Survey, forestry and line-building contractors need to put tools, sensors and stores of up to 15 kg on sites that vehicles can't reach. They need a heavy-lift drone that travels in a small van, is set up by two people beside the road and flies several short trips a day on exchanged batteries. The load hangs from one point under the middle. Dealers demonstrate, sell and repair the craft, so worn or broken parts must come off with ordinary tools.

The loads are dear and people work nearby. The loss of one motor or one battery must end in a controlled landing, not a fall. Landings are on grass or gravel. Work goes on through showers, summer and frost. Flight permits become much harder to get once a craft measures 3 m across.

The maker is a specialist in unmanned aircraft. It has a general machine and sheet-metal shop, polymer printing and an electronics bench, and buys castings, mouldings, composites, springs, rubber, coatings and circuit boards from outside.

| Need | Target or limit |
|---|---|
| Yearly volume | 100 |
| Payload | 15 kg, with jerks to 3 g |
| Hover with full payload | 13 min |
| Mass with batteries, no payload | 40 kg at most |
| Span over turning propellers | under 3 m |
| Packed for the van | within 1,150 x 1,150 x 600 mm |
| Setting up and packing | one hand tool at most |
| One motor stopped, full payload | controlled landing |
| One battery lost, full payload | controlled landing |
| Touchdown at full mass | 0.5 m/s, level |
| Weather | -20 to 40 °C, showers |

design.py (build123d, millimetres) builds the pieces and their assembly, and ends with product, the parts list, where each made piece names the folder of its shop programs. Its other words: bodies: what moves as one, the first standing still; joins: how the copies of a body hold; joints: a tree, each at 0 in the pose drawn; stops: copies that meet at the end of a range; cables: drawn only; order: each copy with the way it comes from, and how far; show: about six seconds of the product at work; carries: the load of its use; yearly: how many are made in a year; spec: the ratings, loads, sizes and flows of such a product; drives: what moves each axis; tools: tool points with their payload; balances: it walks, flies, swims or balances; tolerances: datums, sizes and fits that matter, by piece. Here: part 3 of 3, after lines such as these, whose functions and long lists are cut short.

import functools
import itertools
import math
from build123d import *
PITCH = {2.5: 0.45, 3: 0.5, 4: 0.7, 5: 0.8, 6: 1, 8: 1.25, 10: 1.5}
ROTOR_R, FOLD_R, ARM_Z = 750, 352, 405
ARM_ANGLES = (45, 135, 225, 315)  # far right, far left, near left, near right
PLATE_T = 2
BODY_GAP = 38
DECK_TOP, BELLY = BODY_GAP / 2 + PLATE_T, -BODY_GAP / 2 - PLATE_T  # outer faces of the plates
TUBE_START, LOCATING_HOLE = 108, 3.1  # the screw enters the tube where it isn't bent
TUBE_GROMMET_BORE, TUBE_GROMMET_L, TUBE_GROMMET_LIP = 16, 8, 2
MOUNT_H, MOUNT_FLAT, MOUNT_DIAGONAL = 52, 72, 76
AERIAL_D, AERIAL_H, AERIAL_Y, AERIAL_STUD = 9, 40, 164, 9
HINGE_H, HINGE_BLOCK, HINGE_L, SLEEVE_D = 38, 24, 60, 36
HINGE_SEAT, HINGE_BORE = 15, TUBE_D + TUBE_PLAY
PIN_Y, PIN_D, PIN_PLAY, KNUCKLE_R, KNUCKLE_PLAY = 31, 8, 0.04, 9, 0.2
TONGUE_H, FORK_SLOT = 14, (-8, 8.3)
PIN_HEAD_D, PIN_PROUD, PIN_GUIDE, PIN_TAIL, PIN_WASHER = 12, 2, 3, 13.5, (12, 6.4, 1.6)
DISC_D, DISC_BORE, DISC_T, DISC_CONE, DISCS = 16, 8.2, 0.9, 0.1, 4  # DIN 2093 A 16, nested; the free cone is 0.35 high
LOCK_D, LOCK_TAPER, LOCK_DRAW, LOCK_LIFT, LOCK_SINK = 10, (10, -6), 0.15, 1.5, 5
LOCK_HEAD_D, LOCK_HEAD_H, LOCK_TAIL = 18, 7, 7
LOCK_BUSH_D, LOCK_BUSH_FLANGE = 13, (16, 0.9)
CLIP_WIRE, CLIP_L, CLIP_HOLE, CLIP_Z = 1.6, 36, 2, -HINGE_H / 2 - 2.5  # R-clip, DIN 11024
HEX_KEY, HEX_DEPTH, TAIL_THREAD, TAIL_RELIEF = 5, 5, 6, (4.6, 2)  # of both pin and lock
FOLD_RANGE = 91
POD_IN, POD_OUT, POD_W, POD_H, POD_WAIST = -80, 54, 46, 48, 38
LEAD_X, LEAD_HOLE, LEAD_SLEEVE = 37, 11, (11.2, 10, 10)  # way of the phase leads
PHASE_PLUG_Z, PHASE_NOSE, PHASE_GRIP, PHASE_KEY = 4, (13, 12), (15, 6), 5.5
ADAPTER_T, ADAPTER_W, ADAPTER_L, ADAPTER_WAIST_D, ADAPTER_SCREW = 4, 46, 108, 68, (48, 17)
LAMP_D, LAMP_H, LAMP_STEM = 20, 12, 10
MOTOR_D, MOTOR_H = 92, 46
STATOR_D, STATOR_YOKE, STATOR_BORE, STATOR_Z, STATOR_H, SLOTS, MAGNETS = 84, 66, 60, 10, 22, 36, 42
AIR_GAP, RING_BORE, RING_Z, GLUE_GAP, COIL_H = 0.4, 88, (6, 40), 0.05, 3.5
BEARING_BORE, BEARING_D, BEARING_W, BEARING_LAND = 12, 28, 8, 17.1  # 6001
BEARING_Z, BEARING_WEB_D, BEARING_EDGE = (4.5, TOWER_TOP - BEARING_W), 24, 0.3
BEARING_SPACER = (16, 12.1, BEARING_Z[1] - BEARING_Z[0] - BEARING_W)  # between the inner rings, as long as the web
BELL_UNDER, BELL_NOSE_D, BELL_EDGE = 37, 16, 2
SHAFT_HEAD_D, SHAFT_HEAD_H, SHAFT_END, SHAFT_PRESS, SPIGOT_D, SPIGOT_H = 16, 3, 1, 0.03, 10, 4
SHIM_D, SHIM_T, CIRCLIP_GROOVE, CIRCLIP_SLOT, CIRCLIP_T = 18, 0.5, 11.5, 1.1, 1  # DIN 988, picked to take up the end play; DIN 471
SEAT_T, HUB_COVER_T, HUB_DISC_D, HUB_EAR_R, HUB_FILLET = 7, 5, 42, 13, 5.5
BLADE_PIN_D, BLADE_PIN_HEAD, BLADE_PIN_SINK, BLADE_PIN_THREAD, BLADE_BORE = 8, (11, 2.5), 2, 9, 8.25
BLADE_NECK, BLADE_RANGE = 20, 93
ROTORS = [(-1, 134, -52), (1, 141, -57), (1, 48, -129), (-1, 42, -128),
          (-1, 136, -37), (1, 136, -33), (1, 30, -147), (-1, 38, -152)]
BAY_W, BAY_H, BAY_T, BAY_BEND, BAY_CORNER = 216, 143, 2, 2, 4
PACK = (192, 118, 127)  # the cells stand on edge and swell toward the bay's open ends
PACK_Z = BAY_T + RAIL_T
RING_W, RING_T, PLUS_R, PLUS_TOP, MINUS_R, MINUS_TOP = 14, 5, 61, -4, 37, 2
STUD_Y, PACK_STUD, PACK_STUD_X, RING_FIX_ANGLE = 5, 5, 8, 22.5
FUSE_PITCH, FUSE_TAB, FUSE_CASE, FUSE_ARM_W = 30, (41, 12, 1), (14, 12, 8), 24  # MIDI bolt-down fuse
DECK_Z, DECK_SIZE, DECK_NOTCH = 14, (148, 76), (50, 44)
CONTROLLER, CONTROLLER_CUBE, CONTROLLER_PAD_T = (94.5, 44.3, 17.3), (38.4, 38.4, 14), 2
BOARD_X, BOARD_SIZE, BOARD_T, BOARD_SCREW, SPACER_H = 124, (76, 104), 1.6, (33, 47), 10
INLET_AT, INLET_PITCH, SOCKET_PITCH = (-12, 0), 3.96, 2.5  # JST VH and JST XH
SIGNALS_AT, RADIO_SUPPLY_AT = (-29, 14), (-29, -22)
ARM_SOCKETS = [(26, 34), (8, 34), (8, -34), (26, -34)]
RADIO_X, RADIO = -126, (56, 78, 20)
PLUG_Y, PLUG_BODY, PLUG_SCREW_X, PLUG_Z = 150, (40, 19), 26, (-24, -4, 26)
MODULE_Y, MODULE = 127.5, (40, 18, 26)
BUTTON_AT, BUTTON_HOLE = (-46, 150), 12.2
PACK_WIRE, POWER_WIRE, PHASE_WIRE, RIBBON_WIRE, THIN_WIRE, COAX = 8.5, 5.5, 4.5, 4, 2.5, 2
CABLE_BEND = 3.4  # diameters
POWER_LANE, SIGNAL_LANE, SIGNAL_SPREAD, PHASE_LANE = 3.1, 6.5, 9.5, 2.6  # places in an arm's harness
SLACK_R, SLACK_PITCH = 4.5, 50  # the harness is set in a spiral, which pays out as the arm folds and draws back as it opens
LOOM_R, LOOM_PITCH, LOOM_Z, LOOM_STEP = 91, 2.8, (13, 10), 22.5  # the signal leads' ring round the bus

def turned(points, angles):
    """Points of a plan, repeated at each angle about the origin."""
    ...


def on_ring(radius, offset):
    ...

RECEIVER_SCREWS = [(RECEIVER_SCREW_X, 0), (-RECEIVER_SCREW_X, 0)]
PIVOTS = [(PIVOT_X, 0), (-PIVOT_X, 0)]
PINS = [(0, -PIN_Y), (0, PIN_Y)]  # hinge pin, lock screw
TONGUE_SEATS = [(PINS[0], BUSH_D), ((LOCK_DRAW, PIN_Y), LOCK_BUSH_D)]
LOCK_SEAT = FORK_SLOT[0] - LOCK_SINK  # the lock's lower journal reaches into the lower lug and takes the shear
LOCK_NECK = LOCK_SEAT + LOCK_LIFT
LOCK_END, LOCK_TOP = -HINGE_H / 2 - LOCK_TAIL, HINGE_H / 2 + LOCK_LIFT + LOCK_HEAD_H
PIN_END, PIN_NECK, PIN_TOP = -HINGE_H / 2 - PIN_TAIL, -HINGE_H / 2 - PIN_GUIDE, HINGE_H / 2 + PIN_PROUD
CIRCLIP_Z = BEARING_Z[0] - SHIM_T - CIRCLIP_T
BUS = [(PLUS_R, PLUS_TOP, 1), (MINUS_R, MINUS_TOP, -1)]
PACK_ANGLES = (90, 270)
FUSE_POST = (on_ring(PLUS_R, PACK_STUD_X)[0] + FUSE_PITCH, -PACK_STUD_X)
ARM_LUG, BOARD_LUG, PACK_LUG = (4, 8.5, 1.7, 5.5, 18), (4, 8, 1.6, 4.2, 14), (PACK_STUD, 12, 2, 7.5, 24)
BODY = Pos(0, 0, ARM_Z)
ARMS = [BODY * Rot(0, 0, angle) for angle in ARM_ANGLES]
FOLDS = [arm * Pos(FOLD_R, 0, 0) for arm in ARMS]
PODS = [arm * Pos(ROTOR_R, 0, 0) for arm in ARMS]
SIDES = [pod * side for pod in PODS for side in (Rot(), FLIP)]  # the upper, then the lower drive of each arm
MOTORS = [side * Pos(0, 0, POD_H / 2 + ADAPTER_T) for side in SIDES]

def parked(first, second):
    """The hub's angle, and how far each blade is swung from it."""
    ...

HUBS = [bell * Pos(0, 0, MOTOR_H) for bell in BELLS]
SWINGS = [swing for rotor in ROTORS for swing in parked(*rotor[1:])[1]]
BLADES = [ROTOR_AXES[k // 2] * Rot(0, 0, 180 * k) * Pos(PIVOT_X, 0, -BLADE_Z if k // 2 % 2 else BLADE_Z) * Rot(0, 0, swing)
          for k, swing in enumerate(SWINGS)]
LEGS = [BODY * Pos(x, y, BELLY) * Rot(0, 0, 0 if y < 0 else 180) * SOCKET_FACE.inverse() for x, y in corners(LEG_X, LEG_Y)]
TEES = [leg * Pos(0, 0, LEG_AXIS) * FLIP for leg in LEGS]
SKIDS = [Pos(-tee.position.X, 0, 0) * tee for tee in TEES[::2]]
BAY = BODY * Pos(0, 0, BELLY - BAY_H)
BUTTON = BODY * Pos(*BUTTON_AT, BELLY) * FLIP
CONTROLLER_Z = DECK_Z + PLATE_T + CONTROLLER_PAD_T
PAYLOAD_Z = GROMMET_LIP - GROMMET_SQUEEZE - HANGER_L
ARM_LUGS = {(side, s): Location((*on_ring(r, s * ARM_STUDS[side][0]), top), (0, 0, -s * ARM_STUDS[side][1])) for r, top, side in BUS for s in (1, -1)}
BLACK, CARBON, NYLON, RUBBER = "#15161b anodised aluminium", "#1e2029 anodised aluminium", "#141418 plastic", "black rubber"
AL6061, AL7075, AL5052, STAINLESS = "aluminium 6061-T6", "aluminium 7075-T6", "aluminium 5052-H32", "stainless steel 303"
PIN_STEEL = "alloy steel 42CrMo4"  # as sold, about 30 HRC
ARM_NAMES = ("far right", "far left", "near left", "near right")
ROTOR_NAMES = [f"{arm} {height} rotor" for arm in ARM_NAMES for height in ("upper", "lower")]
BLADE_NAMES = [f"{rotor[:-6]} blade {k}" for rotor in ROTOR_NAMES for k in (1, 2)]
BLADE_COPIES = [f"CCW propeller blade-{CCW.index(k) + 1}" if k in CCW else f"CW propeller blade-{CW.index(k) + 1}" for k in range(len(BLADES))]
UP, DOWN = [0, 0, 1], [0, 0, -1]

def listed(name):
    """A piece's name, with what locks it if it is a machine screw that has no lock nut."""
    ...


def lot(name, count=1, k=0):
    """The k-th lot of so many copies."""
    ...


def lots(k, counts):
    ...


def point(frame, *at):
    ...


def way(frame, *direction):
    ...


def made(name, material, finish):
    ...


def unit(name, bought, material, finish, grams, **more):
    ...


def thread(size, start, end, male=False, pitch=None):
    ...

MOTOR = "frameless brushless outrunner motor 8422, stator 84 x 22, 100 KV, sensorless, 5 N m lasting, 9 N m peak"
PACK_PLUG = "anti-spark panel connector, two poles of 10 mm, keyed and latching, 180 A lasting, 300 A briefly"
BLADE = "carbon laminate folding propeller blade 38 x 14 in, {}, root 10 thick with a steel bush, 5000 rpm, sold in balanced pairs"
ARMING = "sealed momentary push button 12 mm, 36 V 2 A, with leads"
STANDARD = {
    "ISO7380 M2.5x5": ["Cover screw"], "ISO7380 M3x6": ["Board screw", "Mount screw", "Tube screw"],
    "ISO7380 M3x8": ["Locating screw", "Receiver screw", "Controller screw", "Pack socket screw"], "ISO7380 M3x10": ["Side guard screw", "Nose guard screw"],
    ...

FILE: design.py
MADE = [
    (AL6061, CARBON, ["Top plate", "Bottom plate", "Side wall", "Mount plate", "Deck"]),
    (AL6061, BLACK, ["Standoff", "Lower clamp", "Upper clamp", "Pod body", "Motor adapter", "Motor base", "Bearing cover", "Leg socket",
                     "Payload post", "Right brace", "Left brace"]),
    (AL6061, "aluminium", ["Bearing spacer"]), (AL7075, BLACK, ["Strut", "Skid"]),
    (AL6061, CARBON, ["Motor bell"]),
    (AL7075, CARBON, ["Inner tube", "Outer tube", "Hinge fork", "Hinge tongue", "Hub seat", "Hub cover", "Payload plate"]),
    (AL5052, BLACK, ["Bay"]), (AL5052, CARBON, ["Mount bracket"]),
    (STAINLESS, "stainless steel", ["Motor shaft", "Lock bush"]), (PIN_STEEL, "nickel", ["Pivot pin"]),
    (PIN_STEEL, "#24252b nickel", ["Hinge pin", "Lock screw"]), ("phenolic laminate", "#4a2c1a plastic", ["Friction washer"]),
    ("PA12", NYLON, ["Hood", "Side guard", "Nose guard", "Skid tee", "Bus carrier", "Cable liner", "Pack rail",
                     "Strap guide", "Slot guard"]),
    ("rubber EPDM", RUBBER, ["Root pad", "Skid sleeve"]),
    ("foam", "black foam", ["Hood gasket", "Controller pad"]), ("copper", "tin", ["Plus bus ring", "Minus bus ring", "Fuse terminal"]),
    ("FR4", "green", ["Power board"])]
PIECES = {
    **{name: entry for material, finish, names in MADE for piece in names for name, entry in made(piece, material, finish).items()},
    **{listed(name): {"bought": size} for size, names in STANDARD.items() for name in names},
    **unit("Motor stator", MOTOR, "electrical steel and copper", "copper", 500),
    **unit("Motor rotor", MOTOR, "steel and neodymium", "#1e2029 paint", 200),
    **unit("CCW propeller blade", BLADE.format("anticlockwise"), "carbon fibre and epoxy", "#262933 plastic", 92),
    **unit("CW propeller blade", BLADE.format("clockwise"), "carbon fibre and epoxy", "#262933 plastic", 92),
    **unit("Speed controller", "brushless FOC speed controller, 14S 61 V, 80 A lasting, 120 A peak, potted, finned case, with supply and signal leads "
           "and a keyed motor socket", "aluminium", BLACK, 200),
    **unit("Phase plug", "sealed motor plug, three poles, keyed, 60 A lasting, 120 A briefly", "PA6", NYLON, 9),
    **unit("Power module", "in-line power module 14S 61 V: Hall current sensor 300 A, voltage sensor, regulator 5.3 V 3 A, potted", "aluminium", BLACK, 45),
    **unit("Lamp", "LED navigation lamp 12 V 1.2 W, M10 stem", "PC", "#2c2f36 plastic", 10, threads=[thread(LAMP_STEM, (0, 0, 0), (0, 0, -9), True)]),
    **unit("Satellite receiver", "GNSS receiver with its patch antenna and compass under a plastic dome, CAN, 5 V 0.5 W", "ASA", "#e4e7ee plastic", 30,
           threads=[thread(3, (x, y, 0), (x, y, 7)) for x, y in RECEIVER_SCREWS]),
    **unit("Aerial", "stub aerial 2.4 GHz, bulkhead stud M6x0.75", "TPU", NYLON, 8, threads=[thread(6, (0, 0, 0), (0, 0, -AERIAL_STUD), True, 0.75)]),
    **unit("Flight controller", "flight controller, three IMUs, barometer, 14 outputs, two supply inputs, 5 V 3 W", "aluminium", "#33363d paint", 75),
    **unit("Radio", "control and telemetry radio 2.4 GHz, 12 V 4 W, external aerials", "aluminium", BLACK, 110),
    **unit("Battery pack", "lithium polymer battery 14S 51.8 V 22 Ah 25C, hard case, with protection, balance lead and thermistor", "lithium polymer", NYLON, 6000),
    **unit("Pack strap", "cam buckle strap 25 x 900, polyester webbing, 250 daN", "fabric", "black fabric", 55, flexible=True),
    **unit("Pack socket", PACK_PLUG, "PA6", "#d9a514 plastic", 42, threads=[thread(3, (s * PLUG_SCREW_X, 0, 0), (s * PLUG_SCREW_X, 0, 7)) for s in (1, -1)]),
    **unit("Pack plug", PACK_PLUG, "PA6", NYLON, 36),
    **unit("Lead sleeve", "silicone sleeving 10 x 0.6, a grommet for the phase leads", "silicone", RUBBER, 0.4),
    **unit("Cable lug", "tubular cable lug M4, 6 mm2, with a heat-shrink sleeve on its barrel", "copper, tinned", "tin", 3),
    **unit("Board lug", "bare ring terminal 2.5 mm2, M4", "copper, tinned", "tin", 1.5),
    **unit("Pack lug", "tubular cable lug M5, 16 mm2", "copper, tinned", "tin", 7),
    **unit("Pack fuse", "MIDI bolt-down fuse 175 A 70 V, M5 holes at 30", "tinned copper and PA66", "#5b3f8c plastic", 6),
    **unit("Tube grommet", "rubber tube end grommet for a 26 mm bore, 16 inside", "rubber EPDM", RUBBER, 4, flexible=True),
    **unit("Payload grommet", "rubber grommet for a 12 mm hole, 12 x 8, 3 mm panel", "rubber EPDM", RUBBER, 1, flexible=True),
    **unit("Payload washer", "large or penny washer M4, 16 x 1.2, stainless A2", "stainless steel 304", "stainless steel", 1.8),
    **unit("Root washer", "PTFE washer 8.4 x 22 x 1", "PTFE", NYLON, 0.7),
    **unit("Cargo eye", "eye bolt DIN580 M8, 140 kg, stainless A2", "stainless steel 304", "stainless steel", 47, threads=[thread(8, (0, 0, -13), (0, 0, 0), True)]),
    **unit("Pod rivet", "blind rivet 4 x 10, dome, aluminium, grip 5 to 6.5", "aluminium AlMg3.5", BLACK, 0.8, set=True),
    **unit("Hinge bush", "flanged composite bush 8 x 10 x 5.5, flange 15", "steel with bronze and PTFE lining", "tin", 1.9),
    **unit("Lower hinge bush", "wrapped composite bush 8 x 10 x 8", "steel with bronze and PTFE lining", "tin", 1.6),
    **unit("Disc spring", "disc spring DIN 2093 A, 16 x 8.2 x 0.9, 1010 N, zinc flake coated", "spring steel 51CrV4", "zinc steel", 1.05),
    **unit("Lock clip", "R-clip 1.6 mm, for 6 to 8 mm pin, DIN11024, stainless A2", "spring steel", "stainless steel", 1.34, flexible=True),
    **unit("Shaft shim", "shim ring 12 x 18 x 0.5, steel, DIN 988", "steel", "steel", 0.55),
    **unit("Shaft circlip", "shaft circlip DIN 471 12 x 1, groove 11.5 x 1.1", "spring steel", "blackened steel", 0.5, flexible=True),
    **unit("Board spacer", "aluminium round spacer M3 x 10, threaded, outside 6", "aluminium", "aluminium", 0.6, threads=[thread(3, (0, 0, 0), (0, 0, SPACER_H))]),
    **unit("Arming switch", ARMING, "stainless steel 304", "stainless steel", 5, threads=[thread(12, (0, 0, 0), (0, 0, -12), True, 0.75)]),
    **unit("Arming button", ARMING, "stainless steel 304", "stainless steel", 0.8),
    **unit("Arming switch nut", "panel nut M12x0.75", "brass", "nickel", 1.1, threads=[thread(12, (0, 0, 0), (0, 0, 3), False, 0.75)])}
PIECES["Lock screw"]["threads"] = [thread(TAIL_THREAD, (0, 0, LOCK_NECK - TAIL_RELIEF[1]), (0, 0, LOCK_END), True)]
PIECES["Hinge fork"]["threads"] = [thread(TAIL_THREAD, (*PINS[1], -LOCK_SEAT), (*PINS[1], HINGE_H / 2))]
PIECES["Hinge pin"]["threads"] = [thread(TAIL_THREAD, (0, 0, PIN_NECK - TAIL_RELIEF[1]), (0, 0, PIN_END), True)]

ON_ARM = {"Outer tube": 1, "Hinge tongue": 1, "Tongue screw": 1, "Hinge bush": 1, "Lower hinge bush": 1, "Friction washer": 1, "Lock bush": 1,
          "Cable liner": 1, "Tube screw": 1, "Pod body": 1, "Pod rivet": 4, "Motor adapter": 2, "Phase plug": 2,
          "Adapter screw": 8, "Speed controller": 2, "Controller screw": 8, "Side guard": 2, "Side guard screw": 4, "Ear screw": 4, "Nose guard": 1,
          "Nose guard screw": 2, "Lamp": 1, "Motor base": 2, "Motor screw": 8, "Motor stator": 2, "Bearing outer ring": 4,
          "Bearing cover": 2, "Cover screw": 6, "Lead sleeve": 2}
ON_ROTOR = {"Motor bell": 1, "Motor rotor": 1, "Motor shaft": 1, "Bearing inner ring": 2, "Shaft shim": 1, "Shaft circlip": 1, "Hub seat": 1,
            "Hub cover": 1, "Hub screw": 4, "Pivot pin": 2, "Pivot screw": 2, "Root pad": 4, "Root washer": 4, "Bearing spacer": 1}
BODIES = {"frame": ["Bottom plate-1"], "arming button": ["Arming button-1"],
          **{f"{arm} arm": lots(k, ON_ARM) for k, arm in enumerate(ARM_NAMES)},
          **{f"{arm} lock": lot("Lock screw", 1, k) for k, arm in enumerate(ARM_NAMES)},
          **{f"{arm} clip": lot("Lock clip", 1, k) for k, arm in enumerate(ARM_NAMES)},
          **{rotor: lots(k, ON_ROTOR) for k, rotor in enumerate(ROTOR_NAMES)},
          **{blade: [copy] for blade, copy in zip(BLADE_NAMES, BLADE_COPIES)}}


def joined(first, count, second, how, each=1):
    """So many copies of the first piece, each lot of them to one copy of the second."""
    return [[f"{first}-{k + 1}", f"{second}-{k // each + 1}", how] for k in range(count)]


JOINS = [
    # The nuts are clinched in
    *joined("Mount nut", 8, "Top plate", "press", 8), *[[f"Mount nut-{k + 9}", f"Mount bracket-{k // 2 + 1}", "press"] for k in range(8)],
    *joined("Bay nut", 8, "Bottom plate", "press", 8),
    # The tubes are bonded; at the hinge they are also clocked by a screw and pinched, at the pod also riveted.
    *joined("Inner tube", 4, "Hinge fork", "glue"), *joined("Outer tube", 4, "Hinge tongue", "glue"), *joined("Outer tube", 4, "Pod body", "glue"),
    *[join for bush in ("Hinge bush", "Lower hinge bush", "Lock bush") for join in joined(bush, 4, "Hinge tongue", "press")],
    *joined("Friction washer", 4, "Hinge tongue", "glue"), *joined("Phase plug", 8, "Speed controller", "press"),
    *joined("Motor stator", 8, "Motor base", "glue"), *joined("Motor rotor", 8, "Motor bell", "glue"), *joined("Motor shaft", 8, "Motor bell", "press"),
    # The bearings are a light push fit on the shaft and, with retaining compound, in the base; web, spacer, bell and circlip hold them along the axis
    *joined("Bearing outer ring", 16, "Motor base", "press", 2), *joined("Bearing inner ring", 16, "Motor shaft", "press", 2),
    *joined("Pivot pin", 16, "Hub seat", "press", 2), *joined("Lead sleeve", 8, "Motor adapter", "press"),
    *joined("Strut", 4, "Leg socket", "clamp"), *joined("Skid sleeve", 4, "Skid", "press", 2),
    *joined("Lamp", 4, "Pod body", "glue"),  # screwed in, with silicone sealant on the thread
    *joined("Tube grommet", 4, "Inner tube", "press"),
    *joined("Pack rail", 2, "Bay", "glue", 2), *joined("Slot guard", 4, "Bay", "glue", 4),
    # Pad and gasket are self-adhesive, and radio and power modules sit on double-sided tape
    ["Hood gasket-1", "Top plate-1", "glue"], ["Radio-1", "Bottom plate-1", "glue"], *joined("Power module", 2, "Bottom plate", "glue", 2),
    ["Controller pad-1", "Deck-1", "glue"], ["Flight controller-1", "Controller pad-1", "glue"],
    *[[strap, held, "tie"] for k, strap in enumerate(lot("Pack strap", 2)) for held in (f"Slot guard-{k + 1}", f"Slot guard-{4 - k}", *lot("Battery pack", 2))]]

LOCK_OUT, CLIP_OUT = 360 * (HINGE_H + LOCK_TAIL + 1) / PITCH[TAIL_THREAD], 30

def stowed(arm):
    """Joint values that fold an arm's four blades and lay them inward along its tube."""
    pose = {}
    for r in (2 * arm, 2 * arm + 1):
        turn = (ARM_ANGLES[arm] - parked(*ROTORS[r][1:])[0]) % 360
        side = 1 if turn < 180 else -1
        pose[ROTOR_NAMES[r]] = turn - 180 + 90 * side
        pose.update({BLADE_NAMES[2 * r + k]: way_round * side * 90 - SWINGS[2 * r + k] for k, way_round in enumerate((-1, 1))})
    return pose


JOINTS = [
    *[{"name": f"{arm} lock", "type": "screw", "on": "frame", "moves": f"{arm} lock", "at": point(FOLDS[k], *PINS[1], 0), "axis": UP,
       "pitch": PITCH[TAIL_THREAD], "range": [0, LOCK_OUT], "comes_out": True, "after": {f"{arm} clip": CLIP_OUT},
       "holds_by": lots(k, {"Lock screw": 1, "Lock bush": 1})} for k, arm in enumerate(ARM_NAMES)],
    *[{"name": f"{arm} clip", "type": "slide", "on": "frame", "moves": f"{arm} clip", "at": point(FOLDS[k], *PINS[1], CLIP_Z),
       "axis": way(FOLDS[k], 0, 1, 0), "range": [0, CLIP_OUT], "loose": True} for k, arm in enumerate(ARM_NAMES)],
    *[{"name": f"{arm} fold", "type": "hinge", "on": "frame", "moves": f"{arm} arm", "at": point(FOLDS[k], *PINS[0], 0), "axis": DOWN,
       "range": [0, FOLD_RANGE], "after": {f"{arm} clip": CLIP_OUT, f"{arm} lock": LOCK_OUT, **stowed(k)},
       "holds_by": lots(k, {"Friction washer": 1, "Hinge fork": 1})} for k, arm in enumerate(ARM_NAMES)],
    *[{"name": rotor, "type": "hinge", "on": f"{ARM_NAMES[k // 2]} arm", "moves": rotor, "at": point(MOTORS[k], 0, 0, STATOR_Z + STATOR_H / 2), "axis": UP}
      for k, rotor in enumerate(ROTOR_NAMES)],
    *[{"name": blade, "type": "hinge", "on": ROTOR_NAMES[k // 2], "moves": blade, "at": point(BLADES[k], 0, 0, 0), "axis": UP,
       "range": [-BLADE_RANGE - SWINGS[k], BLADE_RANGE - SWINGS[k]], "holds_by": [f"Root washer-{2 * k + 1}", BLADE_COPIES[k]]}
      for k, blade in enumerate(BLADE_NAMES)],
    {"name": "arming button", "type": "slide", "on": "frame", "moves": "arming button", "at": point(BUTTON, 0, 0, 1.5), "axis": UP, "range": [0, 1.5]}]
STOPS = [
    *[{"joint": f"{arm} fold", "at": end, "between": lots(k, {"Hinge tongue": 1, "Hinge fork": 1})} for k, arm in enumerate(ARM_NAMES) for end in (0, FOLD_RANGE)],
    *[{"joint": blade, "at": end - SWINGS[k], "between": [BLADE_COPIES[k], f"Hub seat-{k // 2 + 1}"]}
      for k, blade in enumerate(BLADE_NAMES) for end in (-BLADE_RANGE, BLADE_RANGE)]]


def put(what, frame, direction, travel, **more):
    return {"put": what, "from": way(frame, *direction), "travel": travel, **more}


def motor_steps(k):
    m = MOTORS[k]
    bearings = [lots(2 * k + i, {"Bearing outer ring": 1, "Bearing inner ring": 1}) for i in (0, 1)]
    return [
        {"group": f"bell {k + 1}", "steps": [{"put": lot("Motor bell", 1, k)}, put(lot("Motor shaft", 1, k), m, UP, 55), put(lot("Motor rotor", 1, k), m, DOWN, 45)]},
        {"group": f"motor {k + 1}", "steps": [
            {"put": lot("Motor base", 1, k)}, put(bearings[0], m, DOWN, 20), put(lot("Bearing spacer", 1, k), m, UP, 30), put(bearings[1], m, UP, 15),
            put(lot("Motor stator", 1, k), m, UP, 35), put([f"@bell {k + 1}"], m, UP, 45),
            *[put(lot(name, count, k), m, DOWN, 15) for name, count in
              (("Shaft shim", 1), ("Shaft circlip", 1), ("Bearing cover", 1), ("Cover screw", 3), ("Motor adapter", 1), ("Motor screw", 4),
               ("Lead sleeve", 1))]]},
        {"group": f"controller {k + 1}", "steps": [{"put": lot("Speed controller", 1, k)}, put(lot("Phase plug", 1, k), m, (0, -1, 0), 15)]}]


def propeller_steps(k):
    hub, pads, washers = HUBS[k], lot("Root pad", 4, k), lot("Root washer", 4, k)
    return {"group": f"propeller {k + 1}", "steps": [
        {"put": lot("Hub seat", 1, k)}, put(lot("Pivot pin", 2, k), hub, DOWN, 30),
        *[put(layer, hub, UP, 40) for layer in (pads[::2], washers[::2], BLADE_COPIES[2 * k:2 * k + 2], washers[1::2], pads[1::2],
                                                lot("Hub cover", 1, k), lot("Pivot screw", 2, k))]]}


def arm_steps(k):
    pod, sides, out, inward, aside = PODS[k], (2 * k, 2 * k + 1), (1, 0, 0), (-1, 0, 0), (0, 1, 0)
    return [
        *[step for s in sides for step in motor_steps(s)],
        {"group": f"inner arm {k + 1}", "steps": [
            {"put": lot("Hinge fork", 1, k)}, put(lot("Cable liner", 1, 4 + k), pod, inward, 65), put(lot("Inner tube", 1, k), pod, inward, 55),
            put(lot("Tube screw", 1, 4 + k), pod, DOWN, 15), put(lot("Fork screw", 1, k), pod, UP, 30), put(lot("Tube grommet", 1, k), pod, inward, 15)]},
        {"group": f"outer arm {k + 1}", "steps": [
            {"put": lot("Hinge tongue", 1, k)}, put(lot("Hinge bush", 1, k), pod, UP, 20),
            *[put(lot(name, 1, k), pod, DOWN, 30) for name in ("Lower hinge bush", "Friction washer", "Lock bush")],
            put(lot("Cable liner", 1, k), pod, out, 65), put(lot("Outer tube", 1, k), pod, out, 55), put(lot("Tube screw", 1, k), pod, DOWN, 15),
            put(lot("Tongue screw", 1, k), pod, UP, 30), put(lot("Pod body", 1, k), pod, out, 75), put(lot("Lamp", 1, k), pod, out, 15),
            *[put(what, SIDES[s], direction, travel) for s in sides for what, direction, travel in (
                (lot("Pod rivet", 2, s), UP, 20), ([f"@motor {s + 1}", f"@controller {s + 1}"], aside, 160), (lot("Adapter screw", 4, s), UP, 60),
                (lot("Controller screw", 4, s), aside, 50))],
            *[put(lot(name, count, s), SIDES[s], direction, travel) for s in sides for name, count, direction, travel in (
                ("Side guard", 1, aside, 50), ("Side guard screw", 2, aside, 55))],
            *[put(lot("Ear screw", 2, s), SIDES[s], UP, 20) for s in sides],
            put(lot("Nose guard", 1, k), pod, out, 20), put(lot("Nose guard screw", 2, k), pod, out, 45)]}]


def fold_steps(k):
    """The outer arm goes into its fork; the nut is tightened until the arm takes 25 N at the pod."""
    fold = FOLDS[k]
    return [put([f"@outer arm {k + 1}"], fold, (1, 0, 0), 30), put(lot("Hinge pin", 1, k), fold, UP, 60),
            *[put([copy], fold, DOWN, 20) for copy in lots(k, {"Disc spring": DISCS, "Hinge washer": 1, "Hinge nut": 1})],
            put(lot("Lock screw", 1, k), fold, UP, 50), put(lot("Lock clip", 1, k), fold, (0, 1, 0), CLIP_OUT)]


def leg_steps(k):
    """A skid with its two tees, struts and braces."""
    legs, braces = (2 * k, 2 * k + 1), (f"Right brace-{k + 1}", f"Left brace-{k + 1}")
    return {"group": f"leg {k + 1}", "steps": [
        {"put": lot("Skid", 1, k)},
        *[step for leg, brace in zip(legs, braces) for step in (
            put(lot("Skid tee", 1, leg), BODY, (math.copysign(1, TEES[leg].position.X), 0, 0), 190), put(lot("Strut", 1, leg), TEES[leg], UP, 40),
            put(lot("Tee bolt", 2, leg), TEES[leg], (0, -1, 0), 40), put(lot("Tee nut", 2, leg), TEES[leg], (0, 1, 0), 15),
            put([brace], TEES[leg], UP, 200))],
        *[put(lot("Skid sleeve", 1, 2 * k + i), SKIDS[k], (s, 0, 0), 80) for i, s in enumerate((1, -1))]]}


def from_above(*counts, travel=50):
    return [put(lot(*count), BODY, UP, travel) for count in counts]


def from_below(*counts, travel=40):
    return [put(lot(*count), BODY, DOWN, travel) for count in counts]


ORDER = [
    *[step for k in range(4) for step in arm_steps(k)], *map(propeller_steps, range(8)), *map(leg_steps, range(2)),
    *[{"group": f"bracket {k + 1}", "steps": [{"put": lot("Mount bracket", 1, k)}, *from_below(("Mount nut", 2, 4 + k), travel=8)]} for k in range(4)],
    {"group": "lid", "steps": [
        {"put": ["Top plate-1"]}, *from_below(("Mount nut", 8)), *from_above(("Aerial", 2), ("Hood gasket",)), *from_below(("Aerial nut", 2)),
        put([f"@bracket {k + 1}" for k in range(4)], BODY, UP, 10), *from_above(("Mount screw", 8), travel=60)]},
    {"group": "mount", "steps": [
        {"put": ["Mount plate-1"]}, *from_above(("Satellite receiver",)), *from_below(("Receiver screw", 2), ("Hood",)), *from_above(("Hood screw", 4))]},
    {"group": "bay", "steps": [
        {"put": ["Payload plate-1"]}, *from_below(("Cargo eye",)), *from_above(("Cargo eye nut",), ("Payload grommet", 4), ("Payload post", 4)),
        *from_below(("Payload washer", 4), ("Payload screw", 4)), *from_above(("Bay",), ("Post screw", 4), ("Pack rail", 2), travel=160),
        *[{"put": lot("Slot guard", 2, k), "path": [[0, s * 6, 0], [0, 0, 20]]} for k, s in enumerate((1, -1))]]},
    {"put": ["Bottom plate-1"]}, *from_above(("Bay nut", 8)), *from_below(("Leg socket", 4)), *from_above(("Socket screw", 16)),
    *from_above(("Lower clamp", 12), ("Standoff", 8), ("Bus carrier",), ("Board spacer", 4), ("Radio",), ("Pack socket", 2), ("Power module", 2)),
    *from_below(("Bottom screw", 8), ("Strap guide", 2), ("Carrier screw", 4), ("Board screw", 4), ("Pack socket screw", 4), travel=60),
    put(["Arming switch-1", "Arming button-1"], BODY, DOWN, 30), *from_above(("Arming switch nut",)),
    *from_above(("Power board",), ("Board screw", 4, 1), ("Plus bus ring",), ("Minus bus ring",), ("Fuse terminal", 2), ("Bus screw", 10)),
    *[put([f"@inner arm {k + 1}"], BODY, UP, 60) for k in range(4)], *from_below(("Locating screw", 4), travel=60),
    *from_above(("Upper clamp", 12)), *from_below(("Clamp screw", 24), travel=70),
    *[step for k in range(4) for step in fold_steps(k)],
    *from_above(("Cable lug", 16), ("Board lug", 2), ("Terminal screw", 18), ("Pack fuse", 2), ("Pack lug", 4), ("Pack terminal screw", 4),
                ("Fuse screw", 2), ("Deck",), ("Deck screw", 4), ("Controller pad",), ("Flight controller",), ("Side wall", 4)),
    put(["@lid"], BODY, UP, 50), *from_above(("Top screw", 24), ("Standoff screw", 8), travel=70),
    put(["@mount"], BODY, UP, 60), *from_above(("Mount screw", 8, 1)),
    put(["@bay"], BODY, DOWN, 60), *from_below(("Bay screw", 8), travel=220),
    *[put([f"@leg {k + 1}"], LEGS[2 * k], UP, 60) for k in range(2)],
    *[put(lot("Strut screw", 1, k), LEGS[k], (1, 0, 0), 30) for k in range(4)], *from_above(("Brace screw", 8), travel=30),
    *[step for k in range(8) for step in (put([f"@propeller {k + 1}"], HUBS[k], UP, 40), put(lot("Hub screw", 4, k), HUBS[k], UP, 45))],
    *[put(lot("Battery pack", 1, k), BODY, (0, 1, 0), 320) for k in (1, 0)],
    {"put": lot("Pack strap", 2), "in_place": "threaded"},
    *[{"put": lot("Pack plug", 1, k), "path": [[0, 0, -20], [0, s * 120, 0]]} for k, s in enumerate((1, -1))]]

SPIN = 4 * 360
SHOW = [
    {"move": {rotor: sense * SPIN for rotor, (sense, *_) in zip(ROTOR_NAMES, ROTORS)}, "seconds": 2.8, "steady": True},
    {"move": {f"{arm} clip": CLIP_OUT for arm in ARM_NAMES}, "seconds": 0.2},
    {"move": {**{name: value + (ROTORS[ROTOR_NAMES.index(name)][0] * SPIN if name in ROTOR_NAMES else 0)
                 for k in range(4) for name, value in stowed(k).items()}, **{f"{arm} lock": LOCK_OUT for arm in ARM_NAMES}}, "seconds": 1.1},
    {"move": {f"{arm} fold": 90 for arm in ARM_NAMES}, "seconds": 1.4},
    {"move": {f"{arm} lock": 0 for arm in ARM_NAMES}, "seconds": 0.4},  # locks and clips travel in their forks
    {"move": {f"{arm} clip": 0 for arm in ARM_NAMES}, "seconds": 0.2}]

RED, DARK, GREY = "#a82019 plastic", "black rubber", "#70747c plastic"


def along(body, frame, *places):
    return [(body, (frame * Pos(*at)).position) for at in places]


def cable(d, finish, path):
    """path: (body, place) at its ends and corners, which are rounded, or (body, place, direction) on a curve."""
    ways = [(b[1] - a[1]).normalized() for a, b in itertools.pairwise(path)]
    through = [(*path[0], ways[0])]
    for (body, at, *heading), before, after in zip(path[1:], ways, ways[1:]):
        reach = CABLE_BEND * d * math.tan(math.radians(before.get_angle(after)) / 2)
        through += [(body, at, *heading)] if heading else [(body, at - before * reach, before), (body, at + after * reach, after)]
    through.append((*path[-1], ways[-1]))
    through = [spot for spot, following in zip(through, through[1:]) if (following[1] - spot[1]).length > 1] + through[-1:]
    return {"d": d, "finish": finish, "through": [[body, [round(v, 2) for v in at], [round(v, 4) for v in to]] for body, at, to in through]}


def lug_end(stud_at, top, size):
    barrel, length = size[3:]
    return stud_at[0] + length, stud_at[1], top + barrel / 2 + 0.1


def spiral(body, frame, start, end, y, z):
    """A lead's share of the slack between two places along a tube."""
    def place(x):
        r, turn = SLACK_R * min(1, 2 * max(0, min(x - start, end - x)) / SLACK_PITCH), math.tau * (x - start) / SLACK_PITCH
        return (frame * Pos(x, y + r * math.cos(turn), z + r * math.sin(turn))).position

    steps = round(4 * (end - start) / SLACK_PITCH)
    return [(body, place(x), (place(x + 4) - place(x - 4)).normalized()) for x in (start + (end - start) * k / steps for k in range(steps + 1))]


def down_the_arm(k, y, z, *in_pod):
    """From the grommet through both tubes."""
    body = f"{ARM_NAMES[k]} arm"
    return (spiral("frame", ARMS[k], TUBE_START + TUBE_GROMMET_L + 4, FOLD_R - HINGE_SEAT, y, z)
            + spiral(body, ARMS[k], FOLD_R + HINGE_SEAT, ROTOR_R + POD_IN, y, z) + along(body, PODS[k], *in_pod))


def arm_cables(k):
    body, left, far = f"{ARM_NAMES[k]} arm", k in (1, 2), 1 if k < 2 else -1
    for (*_, side), z, colour in zip(BUS, (-POWER_LANE, POWER_LANE), (RED, DARK)):
        for s in (1, -1):
            x, y, height = (ARM_LUGS[side, s] * Pos(*lug_end((0, 0), 0, ARM_LUG))).position
            bridge = [(PLUS_R + 23, y, height)] * (side < 0)
            yield cable(POWER_WIRE, colour, along("frame", ARMS[k], (x, y, height), *bridge, (TUBE_START - 8, s * POWER_LANE, z))
                        + down_the_arm(k, s * POWER_LANE, z, (9, s * POWER_LANE, z), (9, s * POD_W / 2, z)))
    for lane in (-1, 0, 1):
        y, wide, z, ring = far * lane * SIGNAL_LANE, far * lane * SIGNAL_SPREAD, LOOM_Z[left], LOOM_R - lane * LOOM_PITCH
        x, pin = BOARD_X + ARM_SOCKETS[k][0], ARM_SOCKETS[k][1] + (-far if left else far) * lane * 2 * SOCKET_PITCH
        loom = turned([(ring, 0)], [far * LOOM_STEP * step for step in range(2, 6 * left)])
        leave = [(100, pin, z)] if left else []
        end = [(1, y, 0), (1, far * lane * POD_W / 2, 0)] if lane else [(POD_OUT - 9, y, 0)]
        dive = [(ring - 8, wide - far * 14, z), (ring - 8, wide, z if left else z - 6), (TUBE_START - 10, wide, 0), (TUBE_START - 3, y, 0)]
        yield cable(THIN_WIRE, GREY, along("frame", BODY, (x, pin, SPACER_H + BOARD_T - BODY_GAP / 2), (x, pin, z), *leave, *[(*at, z) for at in loom])
                    + along("frame", ARMS[k], *dive) + down_the_arm(k, y, 0, *end))
    for side in SIDES[2 * k:2 * k + 2]:
        for x, y in turned([(PHASE_LANE, 0)], (30, 150, 270)):
            x, z = LEAD_X + x, PHASE_PLUG_Z + y
            yield cable(PHASE_WIRE, DARK, along(body, side, (x, y, POD_H / 2 + ADAPTER_T + STATOR_Z - COIL_H), (x, y, z), (x, POD_W / 2 - PHASE_GRIP[1], z)))


def body_cables():
    board_top, unit_end, unit_z = SPACER_H + BOARD_T - BODY_GAP / 2, CONTROLLER[0] / 2, CONTROLLER_Z + 6
    radio_top, under_deck, stud_end = RADIO[2] - BODY_GAP / 2, DECK_Z - 2.5, DECK_TOP - AERIAL_STUD
    into_hood = [(DECK_NOTCH[0] + 16, under_deck), (DECK_NOTCH[0] + 4, unit_z), (unit_end, unit_z)]
    runs = []
    plus, minus = lug_end(FUSE_POST, PLUS_TOP + FUSE_TAB[2], PACK_LUG), lug_end(on_ring(MINUS_R, PACK_STUD_X), MINUS_TOP, PACK_LUG)
    plug_z, lead_z = PLUG_Z[0] - BODY_GAP / 2, BELLY - BAY_H + PACK_Z + PACK[2] / 3
    for (radius, top, side), (x, y, z), colour in zip(BUS, (plus, minus), (RED, DARK)):
        dip = [(x + 8, y, z), (LOOM_R, y, plus[2])] * (side < 0)
        for frame in (BODY * Rot(0, 0, a) for a in PACK_ANGLES):
            yield cable(PACK_WIRE, colour, along("frame", frame, (PACK[1], y, lead_z), (PLUG_Y + 12, y, lead_z), (PLUG_Y, y, plug_z - 24), (PLUG_Y, y, plug_z)))
            yield cable(PACK_WIRE, colour, along("frame", frame, (PLUG_Y - PLUG_BODY[1] / 2, y, plus[2]), (MODULE_Y + MODULE[1] / 2, y, plus[2])))
            yield cable(PACK_WIRE, colour, along("frame", frame, (x, y, z), *dip, (MODULE_Y - MODULE[1] / 2, y, plus[2])))
        x, y, z = lug_end(on_ring(radius, -side * STUD_Y), top, BOARD_LUG)
        inlet = (BOARD_X + INLET_AT[0], INLET_AT[1] - side * INLET_PITCH / 2)
        runs.append((THIN_WIRE, colour, [(x, y, z), (PLUS_R + 23, y, z), (inlet[0] - 14, inlet[1], 10), (*inlet, 10), (*inlet, board_top)]))
    x, y = SIGNALS_AT
    runs.append((RIBBON_WIRE, GREY, [(BOARD_X + x, y, board_top), (BOARD_X + x, y, under_deck), *[(x, 10, z) for x, z in into_hood]]))
    x, y = RADIO_SUPPLY_AT
    runs += [
        (THIN_WIRE, RED, [(BOARD_X + x, y, board_top), (BOARD_X + x, y, under_deck), (RADIO_X + 16, y, under_deck), (RADIO_X + 16, y, radio_top)]),
        (THIN_WIRE, GREY, [(RADIO_X + 16, 0, radio_top), (RADIO_X + 16, 0, under_deck), *[(-x, 0, z) for x, z in into_hood]]),
        (THIN_WIRE, GREY, [(0, 0, DECK_TOP + MOUNT_H + PLATE_T), (0, 0, 62), (33, 0, 62), (33, 0, CONTROLLER_Z + CONTROLLER[2])]),
        (THIN_WIRE, GREY, [(*BUTTON_AT, BELLY + 18), (*BUTTON_AT, 14), (-8, 100, 14), (-8, 60, 14), (-8, 46, 26), (-8, CONTROLLER[1] / 2, 26)])]
    for s in (1, -1):
        runs.append((COAX, DARK, [(x, s * y, z) for x, y, z in (
            (-140, 30, radio_top), (-140, 30, 17), (-140, 94, 17), (-94, 140, 17), (-68, 140, 17), (-56, AERIAL_Y, 12), (-24, AERIAL_Y, 2),
            (0, AERIAL_Y, 2), (0, AERIAL_Y, stud_end))]))
        runs.append((THIN_WIRE, GREY, [(s * 8, s * y, z) for y, z in (
            (MODULE_Y, MODULE[2] - BODY_GAP / 2), (MODULE_Y, 16), (60, 16), (46, 26), (CONTROLLER[1] / 2, 26))]))
    for d, colour, places in runs:
        yield cable(d, colour, along("frame", BODY, *places))


def fit(x, y, z, size, **more):
    return {"at": [x, y, z], "size": size, **more}


JOINT_FACE = [0, 0, HINGE_H / 2 - 2]
TOLERANCES = {
    "Motor base": {"features": [*[fit(BEARING_D / 2, 0, z + BEARING_W / 2, "JS7", ra=0.8) for z in BEARING_Z],
                                fit(STATOR_BORE / 2, 0, STATOR_Z + STATOR_H / 2, "h7", position=0.04)]},
    "Motor shaft": {"features": [fit(BEARING_BORE / 2, 0, STATOR_Z, "h6", ra=0.8), fit((BEARING_BORE + SHAFT_PRESS) / 2, 0, BELL_UNDER, "js6"),
                                 fit((SPIGOT_D - PIN_PLAY) / 2, 0, MOTOR_H + SPIGOT_H / 2, "js7"),
                                 fit(CIRCLIP_GROOVE / 2, 0, CIRCLIP_Z + CIRCLIP_SLOT / 2, "h11"),
                                 *[{"at": [(BEARING_BORE + CIRCLIP_GROOVE) / 4, 0, CIRCLIP_Z + wall], "place": 0.03} for wall in (0, CIRCLIP_SLOT)]]},
    "Motor bell": {"features": [fit(BEARING_BORE / 2, 0, BELL_UNDER, "H7"), fit(RING_BORE / 2, 0, RING_Z[1] - 1, "h7", position=0.04)]},
    "Bearing spacer": {"features": [{"at": [BEARING_SPACER[0] / 2 - 0.5, 0, BEARING_SPACER[2]], "place": 0.02}]},
    "Hub seat": {"features": [fit(0, 0, SEAT_T / 2, "H8"), *[fit(x, y, SEAT_T - 2, "H7", position=0.05) for x, y in PIVOTS]]},
    "Pivot pin": {"features": [fit((BLADE_PIN_D + SHAFT_PRESS) / 2, 0, 2, "js6")]},
    "Hinge fork": {"datums": [JOINT_FACE, [*PINS[0], HINGE_H / 2 - 5]],
                   "features": [{"at": JOINT_FACE, "place": 0.02}, *[fit(*pin, z, "H7", position=0.04) for pin in PINS for z in (-HINGE_H / 2 + 3, -LOCK_NECK)]]},
    "Hinge tongue": {"datums": [JOINT_FACE, [*PINS[0], 0]],
                     "features": [{"at": JOINT_FACE, "place": 0.02}, *[fit(*seat, 0, "H7", position=0.04) for seat, _ in TONGUE_SEATS]]},
    "Hinge pin": {"features": [fit((d - PIN_PLAY) / 2, 0, z, "js7") for d, z in ((PIN_D, 0), (PIN_HEAD_D, HINGE_H / 2 - 3))]},
    "Lock screw": {"features": [fit((d - PIN_PLAY) / 2, 0, z, "js7") for d, z in ((PIN_D, FORK_SLOT[0]), (LOCK_D, HINGE_H / 2 - 3))]},
    "Lock bush": {"features": [fit((LOCK_BUSH_D + SHAFT_PRESS) / 2, 0, 0, "js6"), fit(0, 0, -TONGUE_H / 2, "JS8")]}}

product = {
    "name": "Heavy-lift coaxial quadcopter drone",
    "yearly": 100,
    "pieces": PIECES,
    "bodies": BODIES,
    "joins": JOINS,
    "joints": JOINTS,
    "stops": STOPS,
    # 4200 rpm is the controllers' limit; in still air a propeller takes the peak torque at about 3700
    "drives": [{"joint": rotor, "by": lots(k, {"Motor stator": 1, "Motor rotor": 1}), "rated": 5, "peak": 9, "speed": 4200 * 6, "brake": False}
               for k, rotor in enumerate(ROTOR_NAMES)],
    "tools": [{"on": "Cargo eye-1", "at": point(BAY, 0, 0, PAYLOAD_Z - 28), "payload_kg": 15}],
    "carries": [{"on": ["Cargo eye-1"], "newtons": 150}],
    "balances": True,
    "tolerances": {name: {"general": "ISO 2768-mK", **callouts} for name, callouts in TOLERANCES.items()},
    # Rail 51.8 V (58.8 V full), 160 A in hover, 250 A lasting, 400 A briefly: two 14S packs in parallel, each by 16 mm2 leads -> its 180 A plug
    #   -> its power module -> its 175 A fuse -> bus rings. One pack alone can feed the hover at 51.8 V. At its peak a motor takes 76 A from the rail, 94 A in
    #   its phases; the flight controller reads each pack's current and voltage, holds the sum to 400 A and a lone pack to 250 A, and warns when a pack drops out.
    #   Each of the 8 motors: its own 80 A speed controller on the pod; a 6 mm2 pair from the rings, three 6 mm2 phase leads, and a
    #   signal pair from the flight controller's outputs 1 to 8 by way of the power board. They are sensorless and have no brake.
    # Rails 5.3 V, 3 A, two: each power module, on the pack's side of its fuse -> its own supply input of the flight controller
    #   (IMUs, barometer) -> satellite receiver on CAN. Either alone is enough.
    # Rail 12 V, 1 A: the power board's first converter, behind its own fuse -> 4 lamps (a pair down each arm).
    # Rail 12 V, 1 A: its second converter, behind its own fuse -> the radio.
    # Radio: a serial lead to the flight controller, a coaxial lead to each aerial.
    # Stop: the radio's motor stop cuts all 8 signals. The arming button, on the safety input, only lets the radio arm the craft:
    #   it and the plugs, which isolate the craft, are handled with the rotors at rest.
    "cables": [*[lead for k in range(4) for lead in arm_cables(k)], *body_cables()],
    "order": ORDER,
    "show": SHOW,
    "spec": {"grams": 35000, "volts": 51.8, "watts": 8200, "run_hours": 0.22, "use": "vehicle, outdoor", "celsius": [-20, 40],
             # A pair's thrust at peak torque, and the payload at 3 g
             "loads": [{"on": "Hub seat-1", "newtons": 215, "way": UP}, {"on": "Hub seat-2", "newtons": 145, "way": UP},
                       {"on": "Cargo eye-1", "newtons": 440, "way": DOWN}]},
}
